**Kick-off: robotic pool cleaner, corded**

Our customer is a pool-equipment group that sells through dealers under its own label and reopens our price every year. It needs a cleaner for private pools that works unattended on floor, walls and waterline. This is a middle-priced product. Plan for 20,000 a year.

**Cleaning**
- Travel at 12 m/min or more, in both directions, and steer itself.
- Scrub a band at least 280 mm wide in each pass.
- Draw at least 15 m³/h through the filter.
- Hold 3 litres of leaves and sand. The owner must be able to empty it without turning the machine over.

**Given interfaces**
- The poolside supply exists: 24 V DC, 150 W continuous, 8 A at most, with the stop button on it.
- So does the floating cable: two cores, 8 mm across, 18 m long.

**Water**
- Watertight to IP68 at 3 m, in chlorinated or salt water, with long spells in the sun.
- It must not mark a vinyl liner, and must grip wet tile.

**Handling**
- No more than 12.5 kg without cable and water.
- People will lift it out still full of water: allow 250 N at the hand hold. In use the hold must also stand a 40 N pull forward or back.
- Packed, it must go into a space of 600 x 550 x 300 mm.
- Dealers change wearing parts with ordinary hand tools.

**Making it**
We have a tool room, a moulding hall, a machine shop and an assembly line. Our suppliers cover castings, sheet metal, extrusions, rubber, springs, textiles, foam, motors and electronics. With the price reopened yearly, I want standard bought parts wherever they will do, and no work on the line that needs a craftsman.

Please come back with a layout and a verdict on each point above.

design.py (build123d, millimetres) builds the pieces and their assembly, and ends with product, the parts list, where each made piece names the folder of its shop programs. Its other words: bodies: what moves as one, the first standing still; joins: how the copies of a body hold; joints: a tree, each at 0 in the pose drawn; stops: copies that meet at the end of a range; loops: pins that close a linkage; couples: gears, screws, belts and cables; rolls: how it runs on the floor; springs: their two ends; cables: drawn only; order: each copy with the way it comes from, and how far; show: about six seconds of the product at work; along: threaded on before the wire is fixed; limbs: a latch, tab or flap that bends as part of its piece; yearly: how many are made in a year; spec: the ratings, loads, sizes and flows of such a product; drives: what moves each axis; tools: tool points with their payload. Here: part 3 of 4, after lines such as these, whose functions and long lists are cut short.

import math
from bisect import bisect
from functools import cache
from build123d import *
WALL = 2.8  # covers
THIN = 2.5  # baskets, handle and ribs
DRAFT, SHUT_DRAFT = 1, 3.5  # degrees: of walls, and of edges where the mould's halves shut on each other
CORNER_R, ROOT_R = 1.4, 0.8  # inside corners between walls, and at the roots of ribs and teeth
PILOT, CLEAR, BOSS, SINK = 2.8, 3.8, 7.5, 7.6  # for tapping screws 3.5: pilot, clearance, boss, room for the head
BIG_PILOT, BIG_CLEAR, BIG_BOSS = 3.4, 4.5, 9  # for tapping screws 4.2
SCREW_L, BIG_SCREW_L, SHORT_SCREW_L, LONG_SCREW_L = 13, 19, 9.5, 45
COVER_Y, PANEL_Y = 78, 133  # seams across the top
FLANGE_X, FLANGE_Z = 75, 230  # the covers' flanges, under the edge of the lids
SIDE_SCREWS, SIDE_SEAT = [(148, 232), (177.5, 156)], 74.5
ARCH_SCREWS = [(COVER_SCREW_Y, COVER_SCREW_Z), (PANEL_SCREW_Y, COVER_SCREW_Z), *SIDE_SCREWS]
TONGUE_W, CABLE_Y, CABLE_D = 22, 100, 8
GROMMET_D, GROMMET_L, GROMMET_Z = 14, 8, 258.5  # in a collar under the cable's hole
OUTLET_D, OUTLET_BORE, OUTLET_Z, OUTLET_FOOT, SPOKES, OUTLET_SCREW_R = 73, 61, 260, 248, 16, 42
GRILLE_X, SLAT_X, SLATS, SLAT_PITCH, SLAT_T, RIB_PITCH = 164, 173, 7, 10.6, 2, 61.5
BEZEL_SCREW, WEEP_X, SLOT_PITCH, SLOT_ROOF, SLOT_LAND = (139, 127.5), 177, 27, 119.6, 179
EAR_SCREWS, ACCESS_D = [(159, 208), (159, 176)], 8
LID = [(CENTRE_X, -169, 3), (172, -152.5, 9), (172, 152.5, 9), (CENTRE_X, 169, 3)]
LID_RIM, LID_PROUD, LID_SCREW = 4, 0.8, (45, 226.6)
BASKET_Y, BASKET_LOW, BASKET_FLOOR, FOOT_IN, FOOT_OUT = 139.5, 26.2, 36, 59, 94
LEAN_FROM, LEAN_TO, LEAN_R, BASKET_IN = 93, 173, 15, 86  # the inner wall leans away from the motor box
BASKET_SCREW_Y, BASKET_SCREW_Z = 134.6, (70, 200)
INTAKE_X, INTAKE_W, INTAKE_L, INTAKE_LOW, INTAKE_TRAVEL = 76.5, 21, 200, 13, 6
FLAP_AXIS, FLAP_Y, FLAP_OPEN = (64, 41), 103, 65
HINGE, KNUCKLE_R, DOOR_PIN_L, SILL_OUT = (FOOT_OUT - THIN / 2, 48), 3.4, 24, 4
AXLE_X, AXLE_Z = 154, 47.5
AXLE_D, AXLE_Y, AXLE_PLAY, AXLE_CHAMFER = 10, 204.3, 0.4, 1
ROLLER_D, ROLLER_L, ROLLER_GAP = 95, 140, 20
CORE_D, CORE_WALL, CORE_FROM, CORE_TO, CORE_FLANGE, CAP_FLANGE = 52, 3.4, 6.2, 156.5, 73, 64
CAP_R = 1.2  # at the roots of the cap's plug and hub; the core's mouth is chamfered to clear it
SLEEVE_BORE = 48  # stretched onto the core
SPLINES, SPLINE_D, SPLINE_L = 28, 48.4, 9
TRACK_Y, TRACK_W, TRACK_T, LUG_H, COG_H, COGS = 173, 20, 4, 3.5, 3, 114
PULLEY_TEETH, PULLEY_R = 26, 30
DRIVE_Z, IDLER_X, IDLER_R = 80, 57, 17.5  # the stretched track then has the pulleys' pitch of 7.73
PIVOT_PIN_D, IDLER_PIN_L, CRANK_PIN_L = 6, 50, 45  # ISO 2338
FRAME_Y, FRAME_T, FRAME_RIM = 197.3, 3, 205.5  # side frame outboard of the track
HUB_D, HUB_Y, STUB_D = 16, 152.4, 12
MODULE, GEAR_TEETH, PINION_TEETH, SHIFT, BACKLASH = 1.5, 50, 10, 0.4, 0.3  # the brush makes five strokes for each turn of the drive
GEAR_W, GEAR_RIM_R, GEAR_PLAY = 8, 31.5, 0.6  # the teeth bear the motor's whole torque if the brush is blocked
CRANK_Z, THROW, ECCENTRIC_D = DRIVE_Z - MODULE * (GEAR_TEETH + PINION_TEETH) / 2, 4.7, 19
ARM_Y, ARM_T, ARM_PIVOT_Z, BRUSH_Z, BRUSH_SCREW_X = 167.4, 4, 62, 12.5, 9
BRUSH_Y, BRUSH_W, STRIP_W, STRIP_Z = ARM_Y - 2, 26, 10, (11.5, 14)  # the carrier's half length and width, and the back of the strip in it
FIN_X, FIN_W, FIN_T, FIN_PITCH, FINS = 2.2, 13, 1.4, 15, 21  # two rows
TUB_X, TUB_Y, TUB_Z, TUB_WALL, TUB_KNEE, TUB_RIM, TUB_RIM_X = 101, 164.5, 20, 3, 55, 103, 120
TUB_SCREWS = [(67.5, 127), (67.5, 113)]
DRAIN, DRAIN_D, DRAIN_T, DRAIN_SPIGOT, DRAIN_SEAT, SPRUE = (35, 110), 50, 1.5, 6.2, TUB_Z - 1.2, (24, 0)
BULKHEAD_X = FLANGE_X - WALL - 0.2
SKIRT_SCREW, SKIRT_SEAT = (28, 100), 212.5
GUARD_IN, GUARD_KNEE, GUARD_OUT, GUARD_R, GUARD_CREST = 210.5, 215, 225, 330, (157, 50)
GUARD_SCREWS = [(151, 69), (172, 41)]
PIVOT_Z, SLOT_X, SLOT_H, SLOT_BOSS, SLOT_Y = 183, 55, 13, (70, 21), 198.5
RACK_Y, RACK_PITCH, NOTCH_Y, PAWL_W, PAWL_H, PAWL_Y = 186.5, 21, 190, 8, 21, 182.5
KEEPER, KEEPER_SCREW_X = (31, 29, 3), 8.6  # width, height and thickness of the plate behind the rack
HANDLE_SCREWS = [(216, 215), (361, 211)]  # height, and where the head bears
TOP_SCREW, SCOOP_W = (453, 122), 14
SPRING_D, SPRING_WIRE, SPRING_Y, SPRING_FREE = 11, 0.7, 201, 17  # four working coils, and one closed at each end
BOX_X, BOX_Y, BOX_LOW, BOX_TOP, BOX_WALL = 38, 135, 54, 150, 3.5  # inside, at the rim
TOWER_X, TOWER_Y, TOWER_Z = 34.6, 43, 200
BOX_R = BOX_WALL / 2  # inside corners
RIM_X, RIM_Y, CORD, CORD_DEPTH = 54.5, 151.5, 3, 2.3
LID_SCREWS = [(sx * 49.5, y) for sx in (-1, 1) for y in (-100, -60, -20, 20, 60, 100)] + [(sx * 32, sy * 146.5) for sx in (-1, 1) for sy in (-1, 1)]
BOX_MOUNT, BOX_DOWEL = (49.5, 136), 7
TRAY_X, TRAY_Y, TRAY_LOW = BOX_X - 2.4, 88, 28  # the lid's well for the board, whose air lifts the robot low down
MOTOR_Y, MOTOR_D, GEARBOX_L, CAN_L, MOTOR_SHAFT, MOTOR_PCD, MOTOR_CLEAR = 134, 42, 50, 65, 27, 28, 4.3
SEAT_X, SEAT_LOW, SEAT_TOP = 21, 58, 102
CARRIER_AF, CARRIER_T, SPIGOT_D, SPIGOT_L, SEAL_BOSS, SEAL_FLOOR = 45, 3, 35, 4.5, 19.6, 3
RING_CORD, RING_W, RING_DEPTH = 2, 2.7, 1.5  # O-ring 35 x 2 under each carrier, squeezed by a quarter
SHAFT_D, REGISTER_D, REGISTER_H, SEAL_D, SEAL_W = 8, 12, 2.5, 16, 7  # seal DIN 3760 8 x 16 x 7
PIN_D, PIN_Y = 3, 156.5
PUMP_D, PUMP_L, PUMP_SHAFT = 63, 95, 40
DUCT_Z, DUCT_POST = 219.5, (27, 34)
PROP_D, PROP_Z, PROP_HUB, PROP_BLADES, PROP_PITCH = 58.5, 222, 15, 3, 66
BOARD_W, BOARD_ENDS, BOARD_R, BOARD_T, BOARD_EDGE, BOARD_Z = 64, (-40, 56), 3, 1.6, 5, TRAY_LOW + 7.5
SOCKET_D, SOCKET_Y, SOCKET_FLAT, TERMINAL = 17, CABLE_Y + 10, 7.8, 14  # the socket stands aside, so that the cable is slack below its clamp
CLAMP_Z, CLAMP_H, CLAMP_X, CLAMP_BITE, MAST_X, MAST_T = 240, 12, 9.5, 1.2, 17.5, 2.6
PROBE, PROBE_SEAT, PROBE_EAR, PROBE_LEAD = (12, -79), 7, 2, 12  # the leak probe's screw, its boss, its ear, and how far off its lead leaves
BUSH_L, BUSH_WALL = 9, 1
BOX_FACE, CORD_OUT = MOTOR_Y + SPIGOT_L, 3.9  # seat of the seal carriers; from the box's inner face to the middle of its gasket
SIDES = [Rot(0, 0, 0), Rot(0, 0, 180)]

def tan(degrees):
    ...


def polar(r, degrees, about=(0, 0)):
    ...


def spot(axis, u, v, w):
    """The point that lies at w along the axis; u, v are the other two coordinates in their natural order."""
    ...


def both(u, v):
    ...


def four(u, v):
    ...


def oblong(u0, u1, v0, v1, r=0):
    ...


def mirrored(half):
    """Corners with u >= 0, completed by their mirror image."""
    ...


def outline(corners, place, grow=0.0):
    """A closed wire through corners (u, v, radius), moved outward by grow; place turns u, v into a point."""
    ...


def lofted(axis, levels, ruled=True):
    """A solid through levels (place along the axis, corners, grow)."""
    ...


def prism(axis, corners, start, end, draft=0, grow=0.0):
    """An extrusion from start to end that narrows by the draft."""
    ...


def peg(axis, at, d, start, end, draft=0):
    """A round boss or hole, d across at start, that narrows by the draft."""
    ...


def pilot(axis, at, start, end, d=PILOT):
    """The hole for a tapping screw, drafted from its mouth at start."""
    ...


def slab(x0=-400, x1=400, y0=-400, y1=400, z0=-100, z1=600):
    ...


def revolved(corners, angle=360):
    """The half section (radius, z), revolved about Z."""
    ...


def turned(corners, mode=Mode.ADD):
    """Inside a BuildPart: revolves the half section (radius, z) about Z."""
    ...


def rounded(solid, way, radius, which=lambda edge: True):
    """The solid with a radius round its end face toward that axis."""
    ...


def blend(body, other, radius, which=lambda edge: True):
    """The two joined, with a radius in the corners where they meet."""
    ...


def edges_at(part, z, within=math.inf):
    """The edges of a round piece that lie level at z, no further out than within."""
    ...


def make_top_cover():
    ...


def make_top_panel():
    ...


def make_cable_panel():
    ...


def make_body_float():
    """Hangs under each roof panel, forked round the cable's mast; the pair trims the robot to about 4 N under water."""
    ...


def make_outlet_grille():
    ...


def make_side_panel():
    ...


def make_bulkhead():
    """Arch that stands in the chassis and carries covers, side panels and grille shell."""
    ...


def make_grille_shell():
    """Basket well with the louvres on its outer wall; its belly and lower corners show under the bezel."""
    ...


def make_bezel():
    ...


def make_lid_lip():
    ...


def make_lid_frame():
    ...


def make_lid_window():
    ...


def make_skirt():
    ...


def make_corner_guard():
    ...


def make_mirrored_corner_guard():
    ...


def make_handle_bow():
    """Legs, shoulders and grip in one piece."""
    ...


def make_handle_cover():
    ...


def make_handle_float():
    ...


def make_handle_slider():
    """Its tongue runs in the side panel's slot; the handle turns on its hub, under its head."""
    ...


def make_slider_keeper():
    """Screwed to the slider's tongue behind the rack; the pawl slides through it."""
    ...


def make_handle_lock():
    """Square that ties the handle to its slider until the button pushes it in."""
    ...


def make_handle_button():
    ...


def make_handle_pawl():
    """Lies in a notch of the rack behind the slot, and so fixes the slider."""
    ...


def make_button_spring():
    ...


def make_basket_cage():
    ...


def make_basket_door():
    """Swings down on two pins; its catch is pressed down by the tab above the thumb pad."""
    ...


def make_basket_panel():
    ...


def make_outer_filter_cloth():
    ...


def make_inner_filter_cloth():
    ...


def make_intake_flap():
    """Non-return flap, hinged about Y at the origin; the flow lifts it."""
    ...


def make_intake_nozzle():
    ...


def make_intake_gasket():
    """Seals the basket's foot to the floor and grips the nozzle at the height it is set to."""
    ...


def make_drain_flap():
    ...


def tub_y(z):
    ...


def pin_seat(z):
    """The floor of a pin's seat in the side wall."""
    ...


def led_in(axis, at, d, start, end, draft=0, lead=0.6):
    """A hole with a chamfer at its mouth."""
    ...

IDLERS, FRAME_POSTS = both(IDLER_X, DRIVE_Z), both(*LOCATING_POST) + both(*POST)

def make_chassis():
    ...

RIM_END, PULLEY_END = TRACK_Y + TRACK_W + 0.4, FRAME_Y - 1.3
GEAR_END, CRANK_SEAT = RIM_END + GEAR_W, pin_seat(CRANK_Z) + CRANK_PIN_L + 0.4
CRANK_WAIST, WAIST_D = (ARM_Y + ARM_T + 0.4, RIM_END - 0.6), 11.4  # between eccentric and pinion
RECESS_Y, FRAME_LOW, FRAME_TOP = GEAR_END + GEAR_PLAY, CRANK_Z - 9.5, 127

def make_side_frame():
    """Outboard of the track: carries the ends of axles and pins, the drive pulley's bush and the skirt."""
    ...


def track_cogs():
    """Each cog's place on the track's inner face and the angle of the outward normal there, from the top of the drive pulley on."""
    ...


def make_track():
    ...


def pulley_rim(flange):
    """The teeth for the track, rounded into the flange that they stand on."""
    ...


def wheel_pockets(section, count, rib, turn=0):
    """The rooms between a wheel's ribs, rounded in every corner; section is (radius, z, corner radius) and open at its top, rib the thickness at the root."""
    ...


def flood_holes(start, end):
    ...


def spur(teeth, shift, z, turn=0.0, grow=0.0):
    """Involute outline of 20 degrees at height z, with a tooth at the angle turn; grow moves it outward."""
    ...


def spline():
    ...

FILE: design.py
def make_roller_pulley():
    start, end, r = CORE_TO - SPLINE_L, PULLEY_END, PULLEY_R
    seat, floor, step = AXLE_D / 2 + BUSH_WALL - 0.025, start + 3, TRACK_Y + 0.5
    flange = revolved([(0, RIM_END), (r + 1, RIM_END), (r + 2.5, RIM_END + 0.6), (r + 2.5, end), (0, end)])
    pocket = [(9, floor, CORNER_R), (19.3, floor, CORNER_R), (19.7, step, CORNER_R), (24, step, CORNER_R), (24.4, end + 1), (8.4, end + 1)]
    with BuildPart() as pulley:
        add([pulley_rim(flange), prism("z", spline(), TRACK_Y - 1, start, 0.5), peg("z", (0, 0), 2 * (r - COG_H - 0.6), TRACK_Y - 1, TRACK_Y - 2.5, DRAFT)])
        add(wheel_pockets(pocket, 6, 2.4, -15), mode=Mode.SUBTRACT)  # the ribs between them take the track's pull to the bush
        with BuildSketch(Plane.XZ):
            Polygon((0, start), (5.8, start), (5.4, end - BUSH_L), (seat, end - BUSH_L), (seat, end - 0.4), (seat + 0.4, end), (0, end), align=None)
        revolve(axis=Axis.Z, mode=Mode.SUBTRACT)
        add(flood_holes(start - 1, floor + 1), mode=Mode.SUBTRACT)
    return pulley.part


def make_roller_core():
    r, taper = CORE_D / 2, (CORE_TO - CORE_FROM) * tan(0.55)
    with BuildPart() as core:
        turned([(r - CORE_WALL - taper + CAP_R, CORE_FROM), (r - taper, CORE_FROM), (r, CORE_TO - 3.5), (CORE_FLANGE / 2, CORE_TO - 3.5, 0.6), (CORE_FLANGE / 2, CORE_TO), (r - CORE_WALL, CORE_TO),
                (r - CORE_WALL - taper, CORE_FROM + 7), (r - CORE_WALL - taper, CORE_FROM + CAP_R)])
        add(prism("z", spline(), CORE_TO + 1, CORE_TO - SPLINE_L, 0.5, (CORE_TO + 2 - TRACK_Y) * tan(0.5) - 0.04), mode=Mode.SUBTRACT)  # 0.04 tight on the pulley
        with PolarLocations(0, 6):  # ribs that key the wet sleeve
            add(lofted("z", [(CORE_TO - 3, oblong(r - 1, r + 1.2, -1.8, 1.8), 0), (ROLLER_GAP / 2 + 2, oblong(r - taper - 1, r - taper + 1, -0.5, 0.5), 0)]))
    return core.part


def make_roller_cap():
    plug, seat, face = CORE_D / 2 - CORE_WALL - (CORE_TO - CORE_FROM) * tan(0.55) + 0.03, AXLE_D / 2 + BUSH_WALL - 0.025, CORE_FROM - THIN
    with BuildPart() as cap:
        turned([(seat + 0.4, face), (CAP_FLANGE / 2, face), (CAP_FLANGE / 2, CORE_FROM), (plug, CORE_FROM, CAP_R), (plug, CORE_FROM + 6.4), (plug - 0.6, CORE_FROM + 7), (plug - 2.2, CORE_FROM + 7),
                (plug - 2.4, CORE_FROM, CAP_R), (seat + 2.7, CORE_FROM, CAP_R), (seat + 2.5, face + BUSH_L - 1), (seat, face + BUSH_L - 1), (seat, face + 0.4)])
        add([peg("z", polar(plug - 0.7, 30 * k), 1.8, CORE_FROM - 0.5, CORE_FROM + 6.2, DRAFT) for k in range(12)])  # crush ribs
        add(flood_holes(face - 1, CORE_FROM + CAP_R), mode=Mode.SUBTRACT)
    return cap.part


def make_foam_sleeve():
    with BuildPart() as sleeve:
        with BuildSketch(Plane.XY.offset(ROLLER_GAP / 2)):
            Circle(ROLLER_D / 2)
            Circle(SLEEVE_BORE / 2, mode=Mode.SUBTRACT)
        extrude(amount=ROLLER_L)
    return sleeve.part


def make_axle():
    with BuildPart() as axle:
        Cylinder(AXLE_D / 2, 2 * AXLE_Y)
        chamfer(axle.edges().filter_by(GeomType.CIRCLE), AXLE_CHAMFER)
    return axle.part


def make_drive_pulley():
    """Its flange is the gear that turns the brush's crank."""
    end, foot, stub = PULLEY_END, TRACK_Y - 1, STUB_D / 2 - 0.03
    slot, floor = PIN_D / 2 + 0.05, foot + THIN
    gear = Solid.make_loft([spur(GEAR_TEETH, -SHIFT, z, 0, (z - GEAR_END) * tan(0.55)) for z in (RIM_END, GEAR_END)], True)
    pocket = [(7.25, floor, CORNER_R), (24, floor, CORNER_R), (24.4, end + 1), (7, end + 1)]
    with BuildPart() as pulley:
        add([pulley_rim(gear), peg("z", (0, 0), HUB_D + 0.2, foot, HUB_Y, 0.5)])
        fillet(edges_at(pulley.part, foot, HUB_D), CORNER_R)
        turned([(0, end), (GEAR_RIM_R, end, CORNER_R), (GEAR_RIM_R + 0.1, GEAR_END), (0, GEAR_END)], Mode.SUBTRACT)
        turned([(0, end), (stub, end), (stub - 0.09, FRAME_RIM), (stub - 0.6, FRAME_RIM + 0.6), (0, FRAME_RIM + 0.6)])
        add(wheel_pockets(pocket, 6, 2.2), mode=Mode.SUBTRACT)
        add(peg("z", (0, 0), 8, FRAME_RIM + 1, MOTOR_Y + MOTOR_SHAFT + 3.5, 0.55), mode=Mode.SUBTRACT)
        add(led_in("z", (0, 0), SHAFT_D + 0.25, HUB_Y, MOTOR_Y + MOTOR_SHAFT + 0.5, 0.52), mode=Mode.SUBTRACT)
        add(prism("x", mirrored([(slot, PIN_Y + slot + 0.15), (slot + 0.05, HUB_Y + 0.7), (slot + 0.85, HUB_Y - 0.1)]), -HUB_D, HUB_D).rotate(Axis.Z, 90), mode=Mode.SUBTRACT)  # slot for the drive pin
    return pulley.part


def make_idler():
    low, high, bore = TRACK_Y - 2.5, FRAME_Y - 0.4, PIVOT_PIN_D / 2 + 0.1
    pocket = [(bore + 2.7, low + THIN, CORNER_R), (IDLER_R - 2.5, low + THIN, CORNER_R), (IDLER_R - 2.2, high - 1.5), (bore + 2.45, high - 1.5)]
    with BuildPart() as idler:
        turned([(bore + 0.6, low), (IDLER_R + 2.5, low), (IDLER_R + 2.5, low + 1.6), (IDLER_R + 0.1, low + 2.1, 1.1), (IDLER_R - 0.2, high - 2), (bore + 2.3, high - 2),
                (bore + 2.2, high), (bore + 0.7, high), (bore + 0.12, high - 0.6), (bore, (low + high) / 2), (bore + 0.12, low + 0.5)])
        add(wheel_pockets(pocket, 5, 1.9), mode=Mode.SUBTRACT)
    return idler.part


def make_brush_crank():
    """Pinion and eccentric in one, on a pin between chassis and side frame."""
    low, (step, foot), high, bore = ARM_Y - 0.6, CRANK_WAIST, RECESS_Y - 0.4, PIVOT_PIN_D + 0.2
    with BuildPart() as crank:
        add(peg("z", (THROW, 0), ECCENTRIC_D, step, low, 0.5))
        add(Solid.make_loft([spur(PINION_TEETH, SHIFT, z, 180 / PINION_TEETH, (high - z) * tan(0.55)) for z in (foot, high)], True))
        add(peg("z", (0, 0), WAIST_D, step, foot))
        add(peg("z", (THROW + 4, 0), 6, low, step - 2, DRAFT), mode=Mode.SUBTRACT)
        add([led_in("z", (0, 0), bore + 0.27, end, (low + high) / 2, 0.51, 0.4) for end in (low, high)], mode=Mode.SUBTRACT)
    return crank.part


def brush_link(waist):
    """Inside a BuildPart: an arm that swings the brush about the post on the chassis; waist is its outline between foot and head."""
    r = BRUSH_W / 2
    add(prism("y", mirrored([(r + 2, BRUSH_Z - 5, 4), *waist, (8.5, ARM_PIVOT_Z + 8.5, 8)]), ARM_Y, ARM_Y + ARM_T, DRAFT))
    add(prism("y", oblong(-r, r, BRUSH_Z - 3.5, BRUSH_Z + 3.5, 3), ARM_Y + 1, BRUSH_Y))
    add(peg("y", (0, ARM_PIVOT_Z), 8.2, ARM_Y - 1, ARM_Y + ARM_T + 1), mode=Mode.SUBTRACT)
    add(prism("y", oblong(-3.5, 3.5, BRUSH_Z - 2.5, BRUSH_Z + 2.5, 1), ARM_Y + 1.2, ARM_Y + ARM_T + 1), mode=Mode.SUBTRACT)
    for at in both(BRUSH_SCREW_X, BRUSH_Z):
        add([peg("y", at, CLEAR, ARM_Y - 3, ARM_Y + 3), peg("y", at, SINK - 0.4, ARM_Y + 1.2, ARM_Y + ARM_T + 1)], mode=Mode.SUBTRACT)


def make_brush_arm():
    with BuildPart() as arm:
        brush_link([(BRUSH_W / 2 + 2, BRUSH_Z + 7, 6), (8.5, 30, 20)])
    return arm.part

def make_brush_fork():
    """The crank's eccentric runs in its slot and swings the fins 11 mm each way, faster than the robot travels."""
    jaw = ECCENTRIC_D / 2 + 0.1
    with BuildPart() as fork:
        brush_link([(BRUSH_W / 2 + 2, CRANK_Z + jaw + THROW, 20), (8.5, ARM_PIVOT_Z - 2, 10)])
        add(prism("y", oblong(-jaw, jaw, CRANK_Z - THROW - jaw - 0.5, CRANK_Z + THROW + jaw + 0.5, jaw), ARM_Y + 0.9, ARM_Y + ARM_T + 1, -0.5), mode=Mode.SUBTRACT)
        add(prism("y", oblong(-jaw, jaw, CRANK_Z - THROW - jaw - 0.5, CRANK_Z + THROW + jaw + 0.5, jaw), ARM_Y + 0.9, ARM_Y - 1), mode=Mode.SUBTRACT)
    return fork.part


def carrier_section():
    """Low at the edges, to clear the chassis as it swings, with a T-slot for the strip."""
    (low, high), r, slot, neck = STRIP_Z, BRUSH_W / 2, STRIP_W / 2 + 0.2, FIN_X + FIN_T / 2 + 0.4
    return mirrored([(slot, high + 0.2), (slot, low), (neck, low), (neck, BRUSH_Z - 3), (r - 1, BRUSH_Z - 3), (r, BRUSH_Z - 2), (r, BRUSH_Z + 1.8), (r - 1.5, BRUSH_Z + 2.8), (4, BRUSH_Z + 4)])


def make_brush_carrier():
    with BuildPart() as carrier:
        add(prism("y", carrier_section(), -BRUSH_Y, BRUSH_Y))
        add([peg("y", at, PILOT, -BRUSH_Y, BRUSH_Y) for at in both(BRUSH_SCREW_X, BRUSH_Z)], mode=Mode.SUBTRACT)
    return carrier.part


def make_vibrating_brush():
    """Soft fins, which bend onto the floor with about 3 N as the foam rollers sink, and fold over a drain cover."""
    low, high = STRIP_Z
    with BuildPart() as brush:
        add(slab(-STRIP_W / 2, STRIP_W / 2, 0.3 - BRUSH_Y, BRUSH_Y - 0.3, low, high))
        for s in (-1, 1):
            places = [(k - (FINS - 1) / 2 + s / 4) * FIN_PITCH for k in range(FINS)]
            add([prism("z", oblong(s * FIN_X - FIN_T / 2, s * FIN_X + FIN_T / 2, y - FIN_W / 2, y + FIN_W / 2), low + 0.5, 0, DRAFT) for y in places])
    return brush.part


# Motor unit

MOTOR_SCREWS = [polar(MOTOR_PCD / 2, 45 + 90 * k) for k in range(4)]
BOARD_HOLES = [at for y in (BOARD_ENDS[0] + BOARD_EDGE, BOARD_ENDS[1] - BOARD_EDGE) for at in both(BOARD_W / 2 - BOARD_EDGE, y)]
BOARD_Y = -sum(BOARD_ENDS) / 2
BOARD_SCREWS = [(x, BOARD_Y + y) for x, y in BOARD_HOLES]
TRAY = oblong(-TRAY_X, TRAY_X, -TRAY_Y, TRAY_Y, 8)
CLAMP_Y, MAST_TOP = CABLE_Y - CABLE_D / 2, CLAMP_Z + CLAMP_H / 2 + 1


def box_plan(grow=0.0):
    return oblong(-BOX_X - grow, BOX_X + grow, -BOX_Y - grow, BOX_Y + grow, 10 + grow)


def box_body(grow=0.0, low=BOX_LOW):
    """The dry room with its pump tower, grown by a wall."""
    tower = prism("z", oblong(-TOWER_X, TOWER_X, -TOWER_Y, TOWER_Y, 12), BOX_TOP - 5, TOWER_Z + grow, DRAFT, grow)
    room = prism("z", box_plan(grow + (BOX_LOW - low) * tan(DRAFT)), low, BOX_TOP + grow, DRAFT)
    return blend(*(rounded(solid, Axis.Z, BOX_R + grow) for solid in (room, tower)), BOX_R + (BOX_WALL - grow) / 2)


def boss_room():
    """Round the gear motor's seal carrier, down to the rim."""
    return prism("y", oblong(-CARRIER_AF / 2 - 4, CARRIER_AF / 2 + 4, BOX_LOW + BOX_WALL - 0.05, DRIVE_Z + CARRIER_AF / 2 + 5), BOX_Y - 2, RIM_Y + 15, -0.6)


def carrier_seat(axis, at, face, way):
    """The hole for a seal carrier's spigot, with the step for its O-ring."""
    return peg(axis, at, SPIGOT_D + 0.2, face, face - way * (SPIGOT_L + 1)) + peg(axis, at, SPIGOT_D + 2 * RING_W, face - way * RING_DEPTH, face + way * 0.01)


def cable_mast():
    """Stands on the roof beside the socket and takes the cable's pull, up to the robot's weight full of water."""
    low, back = BOX_TOP + 1, CLAMP_Y - MAST_T
    web = prism("z", oblong(-MAST_X, MAST_X, back, CLAMP_Y - 0.1), MAST_TOP, low, -0.5)
    ribs = [lofted("z", [(low, oblong(s * (MAST_X - 2.9), s * (MAST_X + 0.8), back - 18, back + 1), 0), (MAST_TOP, oblong(s * (MAST_X - 2), s * MAST_X, back - 4, back + 1), 0)]) for s in (-1, 1)]
    return blend(web, Part() + ribs, CORNER_R, lambda edge: edge.length > CLAMP_H and abs(edge.center().X) < MAST_X - 1)


def clamp_holes():
    return [peg("y", at, CLEAR, CLAMP_Y - MAST_T - 1, CLAMP_Y + 1) for at in both(CLAMP_X, CLAMP_Z)]


def socket_flat(grow=0.0):
    return slab(x0=SOCKET_FLAT + grow)


def motor_box_moulding():
    rim, roof, land, flat = BOX_LOW + BOX_WALL, TOWER_Z + SPIGOT_L, CARRIER_AF + 5, CARRIER_AF / 2 + 0.15
    with BuildPart() as box:
        add(blend(box_body(BOX_WALL), prism("z", oblong(-RIM_X, RIM_X, -RIM_Y, RIM_Y, 8), BOX_LOW, rim, DRAFT), BOX_R, lambda edge: edge.center().Z > rim - 1))
        add([side * boss_room() - box_body(BOX_WALL) for side in SIDES], mode=Mode.SUBTRACT)
        add([prism("x", [(y - 1.4, rim - 1), (y + 1.4, rim - 1), (y + 0.6, BOX_TOP), (y - 0.6, BOX_TOP)], -RIM_X, RIM_X) & prism("y", mirrored([(47, rim - 1), (41.5, BOX_TOP - 2)]), -150, 150) for y in (-120, -80, -40, 40, 80, 120)])
        add([peg("y", (0, DRIVE_Z), land, s * (BOX_Y + 1), s * BOX_FACE) for s in (-1, 1)] + [peg("z", (0, 0), land, TOWER_Z + 1, roof), cable_mast()])
        add(box_body(0, BOX_LOW - 1), mode=Mode.SUBTRACT)
        for s in (-1, 1):  # the lugs and the rim hold the carriers' flats against the motors' torque
            add(prism("z", oblong(-SEAT_X, SEAT_X, s * (MOTOR_Y - 0.2), s * (BOX_Y + 0.2)), SEAT_LOW, BOX_TOP, -0.55))  # pad for the gear motor
            add(prism("y", oblong(-13, 13, DRIVE_Z + flat, DRIVE_Z + flat + 3), s * (BOX_Y + 1), s * (BOX_FACE + CARRIER_T), 0.6))
            add(prism("z", oblong(-13, 13, s * flat, s * (flat + 3)), TOWER_Z + 1, roof + CARRIER_T, 0.6))
            add(carrier_seat("y", (0, DRIVE_Z), s * BOX_FACE, s), mode=Mode.SUBTRACT)
        add(carrier_seat("z", (0, 0), roof, 1), mode=Mode.SUBTRACT)
        add([peg("z", at, BOSS + 0.5, TOWER_Z + 1, DUCT_Z, DRAFT) for at in four(*DUCT_POST)])
        add([pilot("z", at, DUCT_Z, TOWER_Z + BOX_WALL) for at in four(*DUCT_POST)] + clamp_holes(), mode=Mode.SUBTRACT)
        add(peg("z", (0, SOCKET_Y), SOCKET_D + 0.2, BOX_TOP - 1, BOX_TOP + 5) - socket_flat(0.1), mode=Mode.SUBTRACT)
        add([peg("z", at, CLEAR, BOX_LOW - 1, rim + 1) for at in LID_SCREWS] + [peg("z", at, BIG_CLEAR, BOX_LOW - 1, rim + 1) for at in four(*BOX_MOUNT)], mode=Mode.SUBTRACT)
    return box.part


def make_motor_box():
    with BuildPart() as box:
        add(motor_box_moulding())
        add([slab(-SEAT_X - 2, SEAT_X + 2, *sorted((s * MOTOR_Y, s * (MOTOR_Y - 2))), SEAT_LOW - 1, SEAT_TOP) for s in (-1, 1)], mode=Mode.SUBTRACT)  # seats, milled square to the shafts
    return box.part


def tray(grow=0.0, top=BOX_LOW + 3):
    """The well in the lid, grown by a wall."""
    return rounded(prism("z", TRAY, top, TRAY_LOW - grow, DRAFT, grow - (BOX_LOW + 3 - top) * tan(DRAFT)), -Axis.Z, BOX_R + grow)


def make_motor_box_lid():
    """Carries the board and the leak probe; it lies beside the box while the leads are plugged in."""
    low, (x, y) = BOX_LOW - BOX_WALL, BOX_MOUNT
    with BuildPart() as lid:
        add(prism("z", oblong(-RIM_X, RIM_X, -RIM_Y, RIM_Y, 8), BOX_LOW, low, DRAFT))
        add(prism("z", box_plan(CORD_OUT + 3), low + 1, low - 1.5, 10) - prism("z", box_plan(CORD_OUT - 3), low + 1, low - 2, -10))  # backs the groove
        add(prism("z", box_plan(-0.2), BOX_LOW - 1, BOX_LOW + 2.5, 2) - prism("z", box_plan(-2.2), BOX_LOW - 1, BOX_LOW + 3, -2))  # spigot
        add(prism("z", box_plan(CORD_OUT + 2), BOX_LOW - CORD_DEPTH, BOX_LOW + 1) - prism("z", box_plan(CORD_OUT - 2), BOX_LOW - 3, BOX_LOW + 2), mode=Mode.SUBTRACT)
        add([prism("z", oblong(-47, 47, v - 1.2, v + 1.2), low + 0.5, low - 7, DRAFT) for u, v in LID_SCREWS if u > BOX_X])
        add(blend(tray(BOX_WALL, low), prism("z", TRAY, low + 0.5, low - 1.5, 10, BOX_WALL + 3), BOX_R))
        add([peg("z", at, BOSS, low + 1, low - 8.5, DRAFT) for at in LID_SCREWS])
        add(tray(), mode=Mode.SUBTRACT)
        for at, top in [(PROBE, TRAY_LOW + PROBE_SEAT), *((at, BOARD_Z) for at in BOARD_SCREWS)]:
            add(peg("z", at, 6.5, TRAY_LOW - 1, top, DRAFT))
            add(pilot("z", at, top, TRAY_LOW - 1.2, 2.3), mode=Mode.SUBTRACT)
        add([pilot("z", at, low - 8.5, BOX_LOW + 1) for at in LID_SCREWS] + [peg("z", at, BIG_CLEAR, BOX_LOW + 1, low - 1) for at in four(x, y)], mode=Mode.SUBTRACT)
        r = BOX_DOWEL / 2  # a hole and a slot for the chassis' two spigots
        add([peg("z", (x, y), BOX_DOWEL, BOX_LOW + 1, low - 1), prism("z", oblong(-x - r, -x + r, -y - r - 0.6, -y + r + 0.6, r), BOX_LOW + 1, low - 1)], mode=Mode.SUBTRACT)
    return lid.part


CARRIER_L = SEAL_FLOOR + 2 * SEAL_W + 1


def make_seal_carrier():
    """Bolted metal to metal to a motor's face through the box's wall: it centres two seals on the shaft, and gives the motor's heat to the water."""
    seat, back = SEAL_D / 2, SPIGOT_L + CARRIER_T
    with BuildPart() as carrier:
        turned([(REGISTER_D / 2 + 0.02, 0), (SPIGOT_D / 2 - 0.5, 0), (SPIGOT_D / 2, 0.5), (SPIGOT_D / 2, back), (SEAL_BOSS / 2, back), (SEAL_BOSS / 2, CARRIER_L - 0.3), (SEAL_BOSS / 2 - 0.3, CARRIER_L),
                (seat + 0.3, CARRIER_L), (seat, CARRIER_L - 0.8), (seat, SEAL_FLOOR), (REGISTER_D / 2 + 0.02, SEAL_FLOOR)])  # seat 16 H8 with its lead-in, to DIN 3760
        with BuildSketch(Plane.XY.offset(SPIGOT_L)):
            RegularPolygon(CARRIER_AF / 2, 6, major_radius=False)
            Circle(SEAL_BOSS / 2, mode=Mode.SUBTRACT)
        extrude(amount=CARRIER_T)
        add([peg("z", at, MOTOR_CLEAR, 0, back) for at in MOTOR_SCREWS], mode=Mode.SUBTRACT)
    return carrier.part


def make_cable_clamp():
    """A saddle with two teeth, which is screwed down on the mast."""
    r, h, length = CABLE_D / 2 + 0.05, CLAMP_H / 2, SCREW_L - MAST_T + 0.6
    with BuildPart() as clamp:
        add([prism("z", oblong(-r - 2.8, r + 2.8, -h, h, 1.2), 0, length, SHUT_DRAFT), *(peg("z", at, BOSS + 0.3, 0, length, DRAFT) for at in both(CLAMP_X, 0))])
        add(prism("y", mirrored([(r + 0.1, -1), (r, CABLE_D + 0.05, r - 0.5)]), -h - 1, h + 1), mode=Mode.SUBTRACT)
        add([prism("x", [(v - 1.6, CABLE_D + 0.5), (v - 0.4, CABLE_D - CLAMP_BITE), (v + 0.4, CABLE_D - CLAMP_BITE), (v + 1.6, CABLE_D + 0.5)], -r - 1, r + 1) for v in (-h / 2, h / 2)])
        add([pilot("z", at, 0, length + 1) for at in both(CLAMP_X, 0)], mode=Mode.SUBTRACT)
    return clamp.part


def make_box_gasket():
    """The O-ring as it lies in the groove, squeezed by a quarter."""
    with BuildPart() as gasket:
        path = outline(box_plan(CORD_OUT), lambda x, y: Vector(x, y, BOX_LOW - CORD_DEPTH / 2))
        with BuildSketch(Plane(path.position_at(0), z_dir=path.tangent_at(0))):
            Circle(CORD / 2)
        sweep(path=path)
    return gasket.part


def make_pump_duct():
    r, top = OUTLET_BORE / 2, OUTLET_FOOT - 0.5
    with BuildPart() as duct:
        turned([(r, DUCT_Z, THIN), (r + 7, DUCT_Z), (r + 7, DUCT_Z + THIN), (r + THIN + 0.3, DUCT_Z + THIN), (r + THIN - 0.2, top), (r - 0.3, top)])
        for at in four(*DUCT_POST):
            angle = math.degrees(math.atan2(at[1], at[0]))
            add(prism("z", oblong(r + 4, math.hypot(*at) + 5, -5, 5, 4), DUCT_Z, DUCT_Z + THIN).rotate(Axis.Z, angle))
            add(peg("z", at, CLEAR, DUCT_Z - 1, DUCT_Z + 4), mode=Mode.SUBTRACT)
    return duct.part


def helicoid(ahead, behind, inner, outer=PROP_D / 2 + 2):
    """A left-handed screw surface of the propeller's pitch, between two angles at its foot."""
    at = lambda r, a: Vector(*polar(r, a), PROP_Z)
    sector = Wire([Edge.make_line(at(inner, ahead), at(outer, ahead)), Edge.make_three_point_arc(at(outer, ahead), at(outer, (ahead + behind) / 2), at(outer, behind)),
                   Edge.make_line(at(outer, behind), at(inner, behind)), Edge.make_three_point_arc(at(inner, behind), at(inner, (ahead + behind) / 2), at(inner, ahead))])
    return Solid.extrude_linear_with_rotation(Face(sector), (0, 0, PROP_Z), (0, 0, PROP_PITCH * 100 / 360), -100)


@cache
def under_blades():
    """All that lies under the middle of the blades."""
    wedge = helicoid(0, -110, SHAFT_D / 2 + 1.5, PROP_D) & prism("z", [(0, 0), polar(90, -3), polar(90, -50), polar(90, -99)], PROP_Z - 1, PROP_Z + 30, SHUT_DRAFT)
    return Part([wedge.rotate(Axis.Z, 360 * k / PROP_BLADES) for k in range(PROP_BLADES)])


def blade_plan(grow=0.0):
    return prism("z", [polar(5, -18), (*polar(PROP_D / 2 + 1.5, -15), 6), (*polar(PROP_D / 2 + 6, -50), 20), (*polar(PROP_D / 2 + 1.5, -85), 6), polar(5, -82)], PROP_Z - 40, PROP_Z + 40, grow=grow)


def make_propeller():
    top, flat = TOWER_Z + PUMP_SHAFT + 0.3, SHAFT_D / 2 - 0.97
    with BuildPart() as propeller:
        add(peg("z", (0, 0), PROP_HUB + 0.3, PROP_Z, top, 0.6) - under_blades())  # the hub's draft runs away from the blades on both sides
        add(peg("z", (0, 0), PROP_HUB + 0.4, top, PROP_Z, 0.6) & under_blades())
        blade = helicoid(7, -7, SHAFT_D / 2 + 2) & blade_plan() & peg("z", (0, 0), PROP_D, PROP_Z - 1, top + 5)
        add([blade.rotate(Axis.Z, 360 * k / PROP_BLADES) for k in range(PROP_BLADES)])
        key = prism("y", [(flat + 0.15, PROP_Z + 3), (9, PROP_Z + 3), (9, top + 1), (flat, top + 1)], -9, 9)
        add(peg("z", (0, 0), SHAFT_D + 0.37, PROP_Z, top + 1, 0.52) - key, mode=Mode.SUBTRACT)  # D bore
    return propeller.part


def make_control_board():
    with BuildPart() as board:
        with BuildSketch():
            with Locations((0, -BOARD_Y)):
                RectangleRounded(BOARD_W, BOARD_ENDS[1] - BOARD_ENDS[0], BOARD_R)
            with Locations(BOARD_HOLES):
                Circle(1.6, mode=Mode.SUBTRACT)
        extrude(amount=BOARD_T)
    return board.part


# Bought parts


def can_motor(d, length):
    """Inside a BuildPart: a motor's case below z = 0, with its pilot, tapped holes and shaft bore."""
    turned([(0, -length - 2), (7, -length - 2), (7, -length), (d / 2, -length, 1.3), (d / 2, 0, 0.5), (REGISTER_D / 2, 0), (REGISTER_D / 2, REGISTER_H), (SHAFT_D / 2 + 0.05, REGISTER_H), (SHAFT_D / 2 + 0.05, -16), (0, -16)])
    add([peg("z", at, 4, 0, -9) for at in MOTOR_SCREWS], mode=Mode.SUBTRACT)


def make_gear_motor():
    length = GEARBOX_L + CAN_L
    with BuildPart() as motor:
        can_motor(MOTOR_D, length)
        with BuildSketch(Plane.XY.offset(-10), Plane.XY.offset(-GEARBOX_L)):  # joints of front cover, ring gear and motor
            Circle(MOTOR_D / 2)
            Circle(MOTOR_D / 2 - 0.4, mode=Mode.SUBTRACT)
        extrude(amount=0.5, mode=Mode.SUBTRACT)
        with Locations([(0, y, -length - 2) for y in (-TERMINAL, TERMINAL)]):
            Box(3.8, 0.5, 6)  # terminals
    return motor.part


def make_gear_motor_shaft():
    with BuildPart() as shaft:
        turned([(0, -16), (SHAFT_D / 2, -16), (SHAFT_D / 2, MOTOR_SHAFT - 1.5), (SHAFT_D / 2 - 0.7, MOTOR_SHAFT), (0, MOTOR_SHAFT)])
        add(peg("x", (0, PIN_Y - MOTOR_Y), PIN_D, -SHAFT_D, SHAFT_D), mode=Mode.SUBTRACT)
    return shaft.part


def make_pump_motor():
    with BuildPart() as motor:
        can_motor(PUMP_D, PUMP_L)
        with Locations([(x, -PUMP_D / 2 - 1, 12 - PUMP_L) for x in (-4, 4)]):
            Box(0.8, 8, 4.8)  # terminals
    return motor.part


def make_pump_shaft():
    with BuildPart() as shaft:
        turned([(0, -16), (SHAFT_D / 2, -16), (SHAFT_D / 2, PUMP_SHAFT - 1.5), (SHAFT_D / 2 - 0.7, PUMP_SHAFT), (2, PUMP_SHAFT), (2, PUMP_SHAFT - 14), (0, PUMP_SHAFT - 14)])
        add(slab(x0=SHAFT_D / 2 - 1, z0=PROP_Z + 3 - TOWER_Z), mode=Mode.SUBTRACT)
    return shaft.part


def make_shaft_seal():
    r, h, w = SHAFT_D / 2, (SEAL_D - SHAFT_D) / 2, SEAL_W
    section = [(0.9, 0), (1, 0.1), (1, 0.9), (0.9, 1), (0.74, 1), (0.72, 0.28), (0.45, 0.28), (0.5, 0.9), (0.3, 0.95), (0, 0.78), (0, 0.66), (0.22, 0.28), (0.24, 0)]
    with BuildPart() as seal:
        turned([(r + a * h, b * w) for a, b in section])
    return seal.part


def bush(bore, length):
    r, out = bore / 2 + 0.06, bore / 2 + BUSH_WALL
    with BuildPart() as part:
        turned([(r, 1 - length), (out - 0.45, 1 - length), (out, 1.8 - length), (out, 0), (bore / 2 + 4, 0), (bore / 2 + 4, 1), (r + 0.3, 1), (r, 0.7)])
    return part.part


def make_roller_bush():
    return bush(AXLE_D, BUSH_L)


def make_drive_bush():
    return bush(STUB_D, BUSH_L)


def washer(bore, outside, thick):
    with BuildPart() as ring:
        turned(oblong(bore / 2, outside / 2, 0, thick))
    return ring.part


def make_sealing_washer():
    return washer(4.1, 7.2, 1)


def make_propeller_washer():
    return washer(4.3, 12, 1)


def make_carrier_ring():
    with BuildPart() as ring:
        Torus((SPIGOT_D + RING_CORD) / 2, RING_CORD / 2)
    return ring.part


def dowel(d, length):
    with BuildPart() as pin:
        Cylinder(d / 2, length, align=(Align.CENTER, Align.CENTER, Align.MIN))
        chamfer(pin.edges().filter_by(GeomType.CIRCLE), d / 10)
    return pin.part


def make_drive_pin():
    return dowel(PIN_D, HUB_D)


def make_idler_pin():
    return dowel(PIVOT_PIN_D, IDLER_PIN_L)


def make_crank_pin():
    return dowel(PIVOT_PIN_D, CRANK_PIN_L)


def make_door_pin():
    return dowel(PIN_D, DOOR_PIN_L)


def pan_screw(d, length, head, high, point):
    with BuildPart() as screw:
        tip = [(0.1 * d, -length), (d / 2, 0.8 * d - length)] if point else [(0.39 * d, -length), (d / 2, 0.12 * d - length)]
        turned([(0, -length), *tip, (d / 2, 0), (head / 2, 0), (head / 2, 0.58 * high), (0.33 * head, high), (0, high)])
        add([prism("z", oblong(-u, u, -v, v), high + 0.1, 0.35 * high) for u, v in ((0.26 * head, 0.06 * head), (0.06 * head, 0.26 * head))], mode=Mode.SUBTRACT)  # cross recess
    return screw.part


def make_screw():
    return pan_screw(3.5, SCREW_L, 6.6, 2.9, True)


def make_button_screw():
    return pan_screw(3.5, LONG_SCREW_L, 6.6, 2.9, True)


def make_frame_screw():
    return pan_screw(4.2, BIG_SCREW_L, 8, 3.5, True)


def make_board_screw():
    return pan_screw(2.9, SHORT_SCREW_L, 5.5, 2.4, True)


def make_motor_screw():
    return pan_screw(4, 16, 8, 3.1, False)


def make_propeller_screw():
    return pan_screw(4, 12, 8, 3.1, False)


def make_power_socket():
    r = SOCKET_D / 2
    with BuildPart() as socket:
        turned([(0, -12), (r, -12), (r, 0), (12.5, 0), (12.5, 3), (r + 1, 3), (r + 1, 12), (6, 12), (6, 4), (0, 4)])
        with Locations([(x, 0, -14) for x in (-3, 3)]):
            Cylinder(1.2, 6)  # solder cups
        add(socket_flat() & slab(z1=0), mode=Mode.SUBTRACT)
    return socket.part


def make_socket_nut():
    with BuildPart() as nut:
        with BuildSketch():
            RegularPolygon(11, 6, major_radius=False)
            Circle(SOCKET_D / 2, mode=Mode.SUBTRACT)
        extrude(amount=-5)
    return nut.part


def make_leak_probe():
    with BuildPart() as probe:
        add([slab(-4, 4, 4, 20, 0.3 - PROBE_SEAT, PROBE_EAR), slab(-4, 4, -4, 4, 0, PROBE_EAR)])
        Hole(1.6)
    return probe.part


def make_cable_grommet():
    with BuildPart() as grommet:
        turned([(CABLE_D / 2, -GROMMET_L), (GROMMET_D / 2, -GROMMET_L), (GROMMET_D / 2, -0.8), (GROMMET_D / 2 - 0.8, 0), (CABLE_D / 2, 0)])
    return grommet.part


def make_power_plug():
    r = SOCKET_D / 2 + 1
    with BuildPart() as plug:
        turned([(0, 4), (5.95, 4), (5.95, 12), (r, 12), (r, 4.5), (12.3, 4.5), (12.3, 20, 1), (9.5, 21), (9.5, 38, 2), (6.5, 50), (CABLE_D / 2, 50), (CABLE_D / 2, 44), (0, 44)])
    return plug.part


# Places


def across(x, z, degrees=0.0):
    """Lays a round piece's axis along +Y through x, z, with its own +X that many degrees above the horizontal."""
    return Pos(x, 0, z) * Rot(-90, 0, 0) * Rot(0, 0, -degrees)


def facing(axis, at, w, way):
    """A screw whose head bears at w along the axis and looks that way."""
    return Location(Plane(spot(axis, *at, w), z_dir=spot(axis, 0, 0, way)))


def sided(places):
    return [side * place for side in SIDES for place in places]


def cog_angle(x):
    """Where a cog of the track sits on the roller pulley at x."""
    return max(track_cogs(), key=lambda cog: cog[0][0] * x)[1]


ROLLERS = sided([across(x, AXLE_Z, cog_angle(x)) for x in (AXLE_X, -AXLE_X)])
PIVOTS, DRIVES = sided([across(0, PIVOT_Z)]), sided([across(0, DRIVE_Z)])
MOTORS = [place * Pos(0, 0, MOTOR_Y) for place in DRIVES]
CARRIERS = [*MOTORS, Pos(0, 0, TOWER_Z)]
MOTOR_SEATS = [place * Pos(*at, SPIGOT_L + CARRIER_T) for place in CARRIERS for at in MOTOR_SCREWS]
BOARD = Pos(0, BOARD_Y, BOARD_Z)

if __name__ == "__main__":
    skirt, corner, mirrored_corner, frame, track = make_skirt(), make_corner_guard(), make_mirrored_corner_guard(), make_side_frame(), make_track()
    bulkhead, side_panel, shell, bezel = make_bulkhead(), make_side_panel(), make_grille_shell(), make_bezel()
    lip, lid, window, cage, panel = make_lid_lip(), make_lid_frame(), make_lid_window(), make_basket_cage(), make_basket_panel()
    outer_cloth, inner_cloth, flap, nozzle, gasket, drain = make_outer_filter_cloth(), make_inner_filter_cloth(), make_intake_flap(), make_intake_nozzle(), make_intake_gasket(), make_drain_flap()
    pulley, core, cap, sleeve, axle, idler, drive = make_roller_pulley(), make_roller_core(), make_roller_cap(), make_foam_sleeve(), make_axle(), make_idler(), make_drive_pulley()
    cover, foam, slider, lock, button, pawl, spring = make_handle_cover(), make_handle_float(), make_handle_slider(), make_handle_lock(), make_handle_button(), make_handle_pawl(), make_button_spring()
    motor, shaft, seal, roller_bush, drive_bush, pin, sealing = make_gear_motor(), make_gear_motor_shaft(), make_shaft_seal(), make_roller_bush(), make_drive_bush(), make_drive_pin(), make_sealing_washer()
    screw, long, big, small, machine = make_screw(), make_button_screw(), make_frame_screw(), make_board_screw(), make_motor_screw()
    body_float, door, keeper, carrier, ring, idler_pin, door_pin = make_body_float(), make_basket_door(), make_slider_keeper(), make_seal_carrier(), make_carrier_ring(), make_idler_pin(), make_door_pin()
    here = SIDES[0]
    assembly = Compound(children=[
        here * make_chassis(),  # Chassis-1
        *[p * bulkhead for p in SIDES],  # Bulkhead
        *[p * frame for p in SIDES],  # Side frame
        *[p * skirt for p in SIDES],  # Skirt
        *[p * corner for p in SIDES],  # Corner guard
        *[p * mirrored_corner for p in SIDES],  # Mirrored corner guard
        *[p * shell for p in SIDES],  # Grille shell
        *[p * bezel for p in SIDES],  # Bezel
        *[p * side_panel for p in SIDES],  # Side panel
        here * make_top_cover(),  # Top cover-1
        here * make_cable_panel(),  # Cable panel-1
        SIDES[1] * make_top_panel(),  # Top panel-1
        *[p * body_float for p in SIDES],  # Body float
        here * make_outlet_grille(),  # Outlet grille-1
        *[p * lip for p in SIDES],  # Lid lip
        *[p * lid for p in SIDES],  # Lid frame
        *[p * window for p in SIDES],  # Lid window
        *[p * cage for p in SIDES],  # Basket cage
        *[p * panel for p in SIDES],  # Basket panel
        *[p * door for p in SIDES],  # Basket door
        *[p * door_pin for p in sided([facing("y", HINGE, s * (BASKET_Y - 0.3), -s) for s in (1, -1)])],  # Door pin
        *[p * outer_cloth for p in SIDES],  # Outer filter cloth
        *[p * inner_cloth for p in SIDES],  # Inner filter cloth
        *[p * flap for p in sided([Pos(FLAP_AXIS[0], 0, FLAP_AXIS[1])])],  # Intake flap
        *[p * nozzle for p in sided([Pos(INTAKE_X, 0, 0)])],  # Intake nozzle
        *[p * gasket for p in sided([Pos(INTAKE_X, 0, TUB_Z + TUB_WALL)])],  # Intake gasket
        *[p * drain for p in sided([Pos(*DRAIN, TUB_Z - DRAIN_T)])],  # Drain flap
        *[p * track for p in SIDES],  # Track
        *[p * pulley for p in ROLLERS],  # Roller pulley
        *[p * core for p in ROLLERS],  # Roller core
        *[p * cap for p in ROLLERS],  # Roller cap
        *[p * sleeve for p in ROLLERS],  # Foam sleeve
        *[p * q * roller_bush for q in (Pos(0, 0, FRAME_Y - 1.3), Pos(0, 0, CORE_FROM - THIN) * Rot(180, 0, 0)) for p in ROLLERS],  # Roller bush
        *[across(x, AXLE_Z) * axle for x in (AXLE_X, -AXLE_X)],  # Axle
        *[p * idler for p in sided([across(*at) for at in IDLERS])],  # Idler
        *[p * idler_pin for p in sided([facing("y", at, pin_seat(DRIVE_Z), 1) for at in IDLERS])],  # Idler pin
        *[p * drive for p in sided([across(0, DRIVE_Z, 90)])],  # Drive pulley
        *[p * Pos(0, 0, FRAME_Y) * Rot(180, 0, 0) * drive_bush for p in DRIVES],  # Drive bush
        across(0, CRANK_Z, 90) * make_brush_crank(),  # Brush crank-1
        facing("y", (0, CRANK_Z), pin_seat(CRANK_Z), 1) * make_crank_pin(),  # Crank pin-1
        here * make_brush_fork(),  # Brush fork-1
        SIDES[1] * make_brush_arm(),  # Brush arm-1
        here * make_brush_carrier(),  # Brush carrier-1
        here * make_vibrating_brush(),  # Vibrating brush-1
        here * make_handle_bow(),  # Handle bow-1
        *[p * cover for p in SIDES],  # Handle cover
        *[p * foam for p in SIDES],  # Handle float
        *[p * slider for p in PIVOTS],  # Handle slider
        *[p * keeper for p in PIVOTS],  # Slider keeper
        *[p * lock for p in PIVOTS],  # Handle lock
        *[p * button for p in PIVOTS],  # Handle button
        *[p * pawl for p in PIVOTS],  # Handle pawl
        *[p * Pos(0, 0, SPRING_Y) * spring for p in PIVOTS],  # Button spring
        here * make_motor_box(),  # Motor box-1
        here * make_motor_box_lid(),  # Motor box lid-1
        here * make_box_gasket(),  # Box gasket-1
        *[p * motor for p in MOTORS],  # Gear motor
        *[p * shaft for p in MOTORS],  # Gear motor shaft
        *[p * pin for p in sided([facing("x", (PIN_Y, DRIVE_Z), -HUB_D / 2, 1)])],  # Drive pin
        Pos(0, 0, TOWER_Z) * make_pump_motor(),  # Pump motor-1
        Pos(0, 0, TOWER_Z) * make_pump_shaft(),  # Pump shaft-1
        *[p * carrier for p in CARRIERS],  # Seal carrier
        *[p * Pos(0, 0, SPIGOT_L - RING_DEPTH / 2) * ring for p in CARRIERS],  # Carrier ring
        *[p * Pos(0, 0, SEAL_FLOOR + k * SEAL_W) * seal for p in CARRIERS for k in (0, 1)],  # Shaft seal
        here * make_propeller(),  # Propeller-1
        Pos(0, 0, TOWER_Z + PUMP_SHAFT + 0.3) * make_propeller_washer(),  # Propeller washer-1
        Pos(0, 0, TOWER_Z + PUMP_SHAFT + 1.3) * make_propeller_screw(),  # Propeller screw, thread lock-1
        here * make_pump_duct(),  # Pump duct-1
        BOARD * make_control_board(),  # Control board-1
        Pos(*PROBE, TRAY_LOW + PROBE_SEAT) * make_leak_probe(),  # Leak probe-1
        Pos(*PROBE, TRAY_LOW + PROBE_SEAT + PROBE_EAR) * small,  # Probe screw-1
        Pos(0, SOCKET_Y, BOX_TOP + BOX_WALL) * make_power_socket(),  # Power socket-1
        Pos(0, SOCKET_Y, BOX_TOP) * make_socket_nut(),  # Socket nut-1
        Pos(0, SOCKET_Y, BOX_TOP + BOX_WALL) * make_power_plug(),  # Power plug-1
        across(0, CLAMP_Z) * Pos(0, 0, CLAMP_Y) * make_cable_clamp(),  # Cable clamp-1
        *[facing("y", at, CLAMP_Y - MAST_T - 0.09, -1) * screw for at in both(CLAMP_X, CLAMP_Z)],  # Clamp screw
        Pos(0, CABLE_Y, GROMMET_Z) * make_cable_grommet(),  # Cable grommet-1
        *[p * sealing for p in MOTOR_SEATS],  # Sealing washer
        *[p * Pos(0, 0, 1) * machine for p in MOTOR_SEATS],  # Motor screw, thread lock
        *[Pos(*at, BOARD_Z + BOARD_T) * small for at in BOARD_SCREWS],  # Board screw
        *[Pos(*at, BOX_LOW + BOX_WALL) * screw for at in LID_SCREWS],  # Box lid screw
        *[Pos(*at, DUCT_Z + THIN) * screw for at in four(*DUCT_POST)],  # Duct screw
        *[Pos(*at, BOX_LOW + BOX_WALL) * big for at in four(*BOX_MOUNT)],  # Motor unit screw
        *[p * big for p in sided([facing("y", at, FRAME_Y + FRAME_T, 1) for at in FRAME_POSTS])],  # Frame screw
        *[p * big for p in sided([facing("z", DRAIN, DRAIN_SEAT, -1)])],  # Drain screw
        *[p * screw for p in sided([facing("y", at, ARM_Y + 1.2, 1) for at in both(BRUSH_SCREW_X, BRUSH_Z)])],  # Brush screw
        *[p * screw for p in sided([facing("y", at, tub_y(z + 3), 1) for x, z in TUB_SCREWS for at in both(x, z)])],  # Bulkhead screw
        *[p * screw for p in sided([facing("x", at, FLANGE_X if y < PANEL_Y else SIDE_SEAT, 1) for y, z in ARCH_SCREWS for at in both(y, z)])],  # Cover screw
        *[facing("z", polar(OUTLET_SCREW_R, 120 * k), OUTLET_FOOT, -1) * screw for k in range(3)],  # Outlet screw
        *[p * screw for p in sided([facing("x", at, BULKHEAD_X + WALL, 1) for y, z in EAR_SCREWS for at in both(y, z)])],  # Shell screw
        *[p * screw for p in sided([facing("x", at, GRILLE_X + WALL, 1) for at in both(*BEZEL_SCREW)])],  # Bezel screw

        *[p * screw for p in sided([facing("y", at, SKIRT_SEAT + WALL, 1) for at in both(*SKIRT_SCREW)])],  # Skirt screw
        *[p * screw for p in sided([facing("y", at, GUARD_IN - WALL, -1) for x, z in GUARD_SCREWS for at in both(x, z)])],  # Guard screw
        *[p * screw for p in sided([facing("x", at, seat, -1) for z, seat in zip(BASKET_SCREW_Z, (FOOT_IN, BASKET_IN)) for at in both(BASKET_SCREW_Y, z)])],  # Basket screw
        *[p * screw for p in sided([facing("x", at, LID[1][0] - LID_RIM - THIN - 0.12, -1) for at in both(*LID_SCREW)])],  # Lip screw
        *[p * screw for p in sided([*(facing("y", (0, z), seat, -1) for z, seat in HANDLE_SCREWS), facing("y", (0, TOP_SCREW[0]), TOP_SCREW[1], 1)])],  # Handle screw
        *[p * small for p in sided([facing("y", at, RACK_Y - 0.15 - KEEPER[2], -1) for at in both(KEEPER_SCREW_X, PIVOT_Z)])],  # Keeper screw
        *[p * long for p in sided([facing("y", (0, PIVOT_Z), PAWL_Y, -1)])],  # Button screw
    ])


def copies(name, *numbers):
    return [f"{name}-{n}" for n in numbers]


def run(name, first, last):
    return copies(name, *range(first, last + 1))


def put(names, way, travel):
    return {"put": names if isinstance(names, list) else [names], "from": way, "travel": travel}


def tapped(holes, depth):
    return [{"male": False, "d": 4, "pitch": 0.7, "from": [*at, 0], "to": [*at, -depth]} for at in holes]


def tapping(size, length):
    return {"bought": f"TAPPING {size}x{length}", "material": "stainless steel 316", "finish": "stainless steel"}


WHITE, TEAL, GREY, DARK, BLACK = "#e9dfde plastic", "#2b7c9b plastic", "#a2a3a1 plastic", "#858685 plastic", "#202122 plastic"
ACETAL = "acetal (POM)"
MADE = {
    "Chassis": ("ABS", BLACK), "Bulkhead": ("ABS", WHITE), "Side frame": ("ABS", DARK), "Skirt": ("ASA", WHITE), "Corner guard": ("ASA", GREY), "Mirrored corner guard": ("ASA", GREY),
    "Grille shell": ("ASA", "#cfc6c5 plastic"), "Bezel": ("ASA", WHITE), "Side panel": ("ASA", WHITE), "Top cover": ("ASA", WHITE), "Cable panel": ("ASA", WHITE), "Top panel": ("ASA", WHITE),
    "Body float": ("foam", "white foam"), "Outlet grille": ("ASA", WHITE), "Lid lip": ("ASA", WHITE), "Lid frame": ("ASA", TEAL), "Lid window": ("PC", "#949496 plastic"), "Basket cage": ("ABS", WHITE), "Basket panel": ("ABS", WHITE),
    "Basket door": ("ABS", WHITE), "Brush crank": ("PBT-GF30", DARK), "Brush carrier": ("PVC", GREY), "Slider keeper": (ACETAL, BLACK), "Seal carrier": ("aluminium 6061-T6", "black anodised aluminium"), "Cable clamp": ("PP-GF30", BLACK),
    "Outer filter cloth": ("fabric", "white fabric"), "Inner filter cloth": ("fabric", "white fabric"), "Intake flap": (ACETAL, GREY), "Intake nozzle": ("PP", GREY), "Intake gasket": ("foam", "black foam"),
    "Drain flap": ("rubber EPDM", "black rubber"), "Track": ("TPU", "#8d8e8d rubber"), "Roller pulley": (ACETAL, DARK), "Roller core": ("PP-GF30", DARK), "Roller cap": (ACETAL, DARK),
    "Foam sleeve": ("foam", "#d2d3d2 foam"), "Axle": ("stainless steel 316", "stainless steel"), "Idler": (ACETAL, "white plastic"), "Drive pulley": (ACETAL, "white plastic"),
    "Brush fork": ("PP-GF30", BLACK), "Brush arm": ("PP-GF30", BLACK), "Vibrating brush": ("TPE", "#a2a3a1 rubber"), "Handle bow": ("ASA", WHITE), "Handle cover": ("ASA", TEAL), "Handle float": ("foam", "white foam"),
    "Handle slider": (ACETAL, BLACK), "Handle lock": (ACETAL, BLACK), "Handle button": ("ASA", WHITE), "Handle pawl": (ACETAL, BLACK),
    "Button spring": ("stainless steel 316", "stainless steel"),  # for salt pools
    "Motor box": ("PP-GF30", BLACK), "Motor box lid": ("PP-GF30", BLACK), "Propeller": ("PA6-GF30", BLACK), "Pump duct": ("ABS", BLACK), "Control board": ("FR4", "green"),
}
GEAR_MOTOR = "planetary gear motor 42 mm, 24 V, 56 rpm, 2.7 N m at 1.1 A, 100:1, brushed, with suppression capacitors, flange and cross-drilled stainless shaft to drawing"
PUMP_MOTOR = "DC motor 63 mm, 24 V 75 W, 2800 rpm, 0.25 N m, two ball bearings, with suppression capacitors, flange and stainless shaft to drawing"
SOCKET = "sealed panel socket M17 with flat, 2 poles, 30 V 10 A, IP68, with gasket and nut"
MOTOR_SCREW, PROPELLER_SCREW = "Motor screw, thread lock", "Propeller screw, thread lock"
BOUGHT = {
    "Gear motor": {"bought": GEAR_MOTOR, "material": "steel and zinc", "finish": "steel", "grams": 690, "threads": tapped(MOTOR_SCREWS, 9)},
    "Gear motor shaft": {"bought": GEAR_MOTOR, "material": "stainless steel 316", "finish": "stainless steel", "grams": 17},
    "Pump motor": {"bought": PUMP_MOTOR, "material": "steel", "finish": "black paint", "grams": 1150, "threads": tapped(MOTOR_SCREWS, 9)},
    "Pump shaft": {"bought": PUMP_MOTOR, "material": "stainless steel 316", "finish": "stainless steel", "grams": 21, "threads": [{"male": False, "d": 4, "pitch": 0.7, "from": [0, 0, PUMP_SHAFT], "to": [0, 0, PUMP_SHAFT - 14]}]},
    "Shaft seal": {"bought": "rotary shaft seal DIN 3760 8 x 16 x 7, type AS with dirt lip, FKM, stainless spring, for 0.5 bar", "material": "rubber FKM", "finish": "black rubber", "grams": 2.5},
    "Box gasket": {"bought": "O-ring 218 x 3, EPDM", "material": "rubber EPDM", "finish": "black rubber", "grams": 6},
    "Roller bush": {"bought": "flanged plain bush 10 x 12 x 9, flange 18, POM for use under water, bore D11", "material": ACETAL, "finish": "dark grey plastic", "grams": 0.7},
    "Drive bush": {"bought": "flanged plain bush 12 x 14 x 9, flange 20, POM for use under water, bore D11", "material": ACETAL, "finish": "dark grey plastic", "grams": 0.8},
    "Carrier ring": {"bought": f"ORING {SPIGOT_D}x{RING_CORD}", "material": "rubber EPDM", "finish": "black rubber"},
    **{name: {"bought": size, "material": "stainless steel 316", "finish": "stainless steel"} for name, size in (
        ("Drive pin", f"ISO2338 {PIN_D}x{HUB_D}"), ("Door pin", f"ISO2338 {PIN_D}x{DOOR_PIN_L}"), ("Idler pin", f"ISO2338 {PIVOT_PIN_D}x{IDLER_PIN_L}"), ("Crank pin", f"ISO2338 {PIVOT_PIN_D}x{CRANK_PIN_L}"),
        (MOTOR_SCREW, "ISO7045 M4x16"), (PROPELLER_SCREW, "ISO7045 M4x12"))},
    "Sealing washer": {"bought": "bonded sealing washer 4.1 x 7.2 x 1, stainless with EPDM lip", "material": "stainless steel 316", "finish": "stainless steel", "grams": 0.3},
    "Propeller washer": {"bought": "large washer ISO 7093 M4, stainless", "material": "stainless steel 316", "finish": "stainless steel", "grams": 0.8},
    "Power socket": {"bought": SOCKET, "material": "pa6", "finish": "black plastic", "grams": 9, "threads": [{"male": True, "d": SOCKET_D, "pitch": 1, "from": [0, 0, 0], "to": [0, 0, -12]}, {"male": True, "d": SOCKET_D + 2, "pitch": 1, "from": [0, 0, 12], "to": [0, 0, 3]}]},
    "Socket nut": {"bought": "panel nut M17 x 1, nylon", "material": "pa6", "finish": "black plastic", "grams": 1.2, "threads": [{"male": False, "d": SOCKET_D, "pitch": 1, "from": [0, 0, 0], "to": [0, 0, -5]}]},
    "Power plug": {"bought": "keyed plug of the floating cable, 2 poles, 30 V 10 A, IP68, with screw ring and cord grip", "material": "pa6", "finish": "blue plastic", "grams": 22, "threads": [{"male": False, "d": SOCKET_D + 2, "pitch": 1, "from": [0, 0, 4.5], "to": [0, 0, 12]}]},
    "Leak probe": {"bought": "water leak sensor, two stainless electrodes, screw ear, with lead and JST PH plug", "material": "ABS", "finish": "white plastic", "grams": 2},
    "Cable grommet": {"bought": "slit grommet 8 x 14 x 8, EPDM", "material": "rubber EPDM", "finish": "black rubber", "grams": 1},
    "Button screw": tapping(3.5, LONG_SCREW_L),
    **{f"{use} screw": tapping(2.9, SHORT_SCREW_L) for use in ("Board", "Probe", "Keeper")},
    **{f"{use} screw": tapping(4.2, BIG_SCREW_L) for use in ("Motor unit", "Frame", "Drain")},
    **{f"{use} screw": tapping(3.5, SCREW_L) for use in ("Box lid", "Duct", "Brush", "Bulkhead", "Cover", "Outlet", "Shell", "Bezel", "Skirt", "Guard", "Basket", "Lip", "Handle", "Clamp")},
}

UP, DOWN, Y_AXIS = [0, 0, 1], [0, 0, -1], [0, 1, 0]
HANDS, ENDS = [(1, "right", 1), (2, "left", -1)], [(1, "rear", 1), (2, "front", -1)]  # copy, name, sign of Y or X
CORNERS = [(1, "right", "rear", 1, 1), (2, "right", "front", -1, 1), (3, "left", "front", -1, -1), (4, "left", "rear", 1, -1)]  # copy, names, signs of X and Y
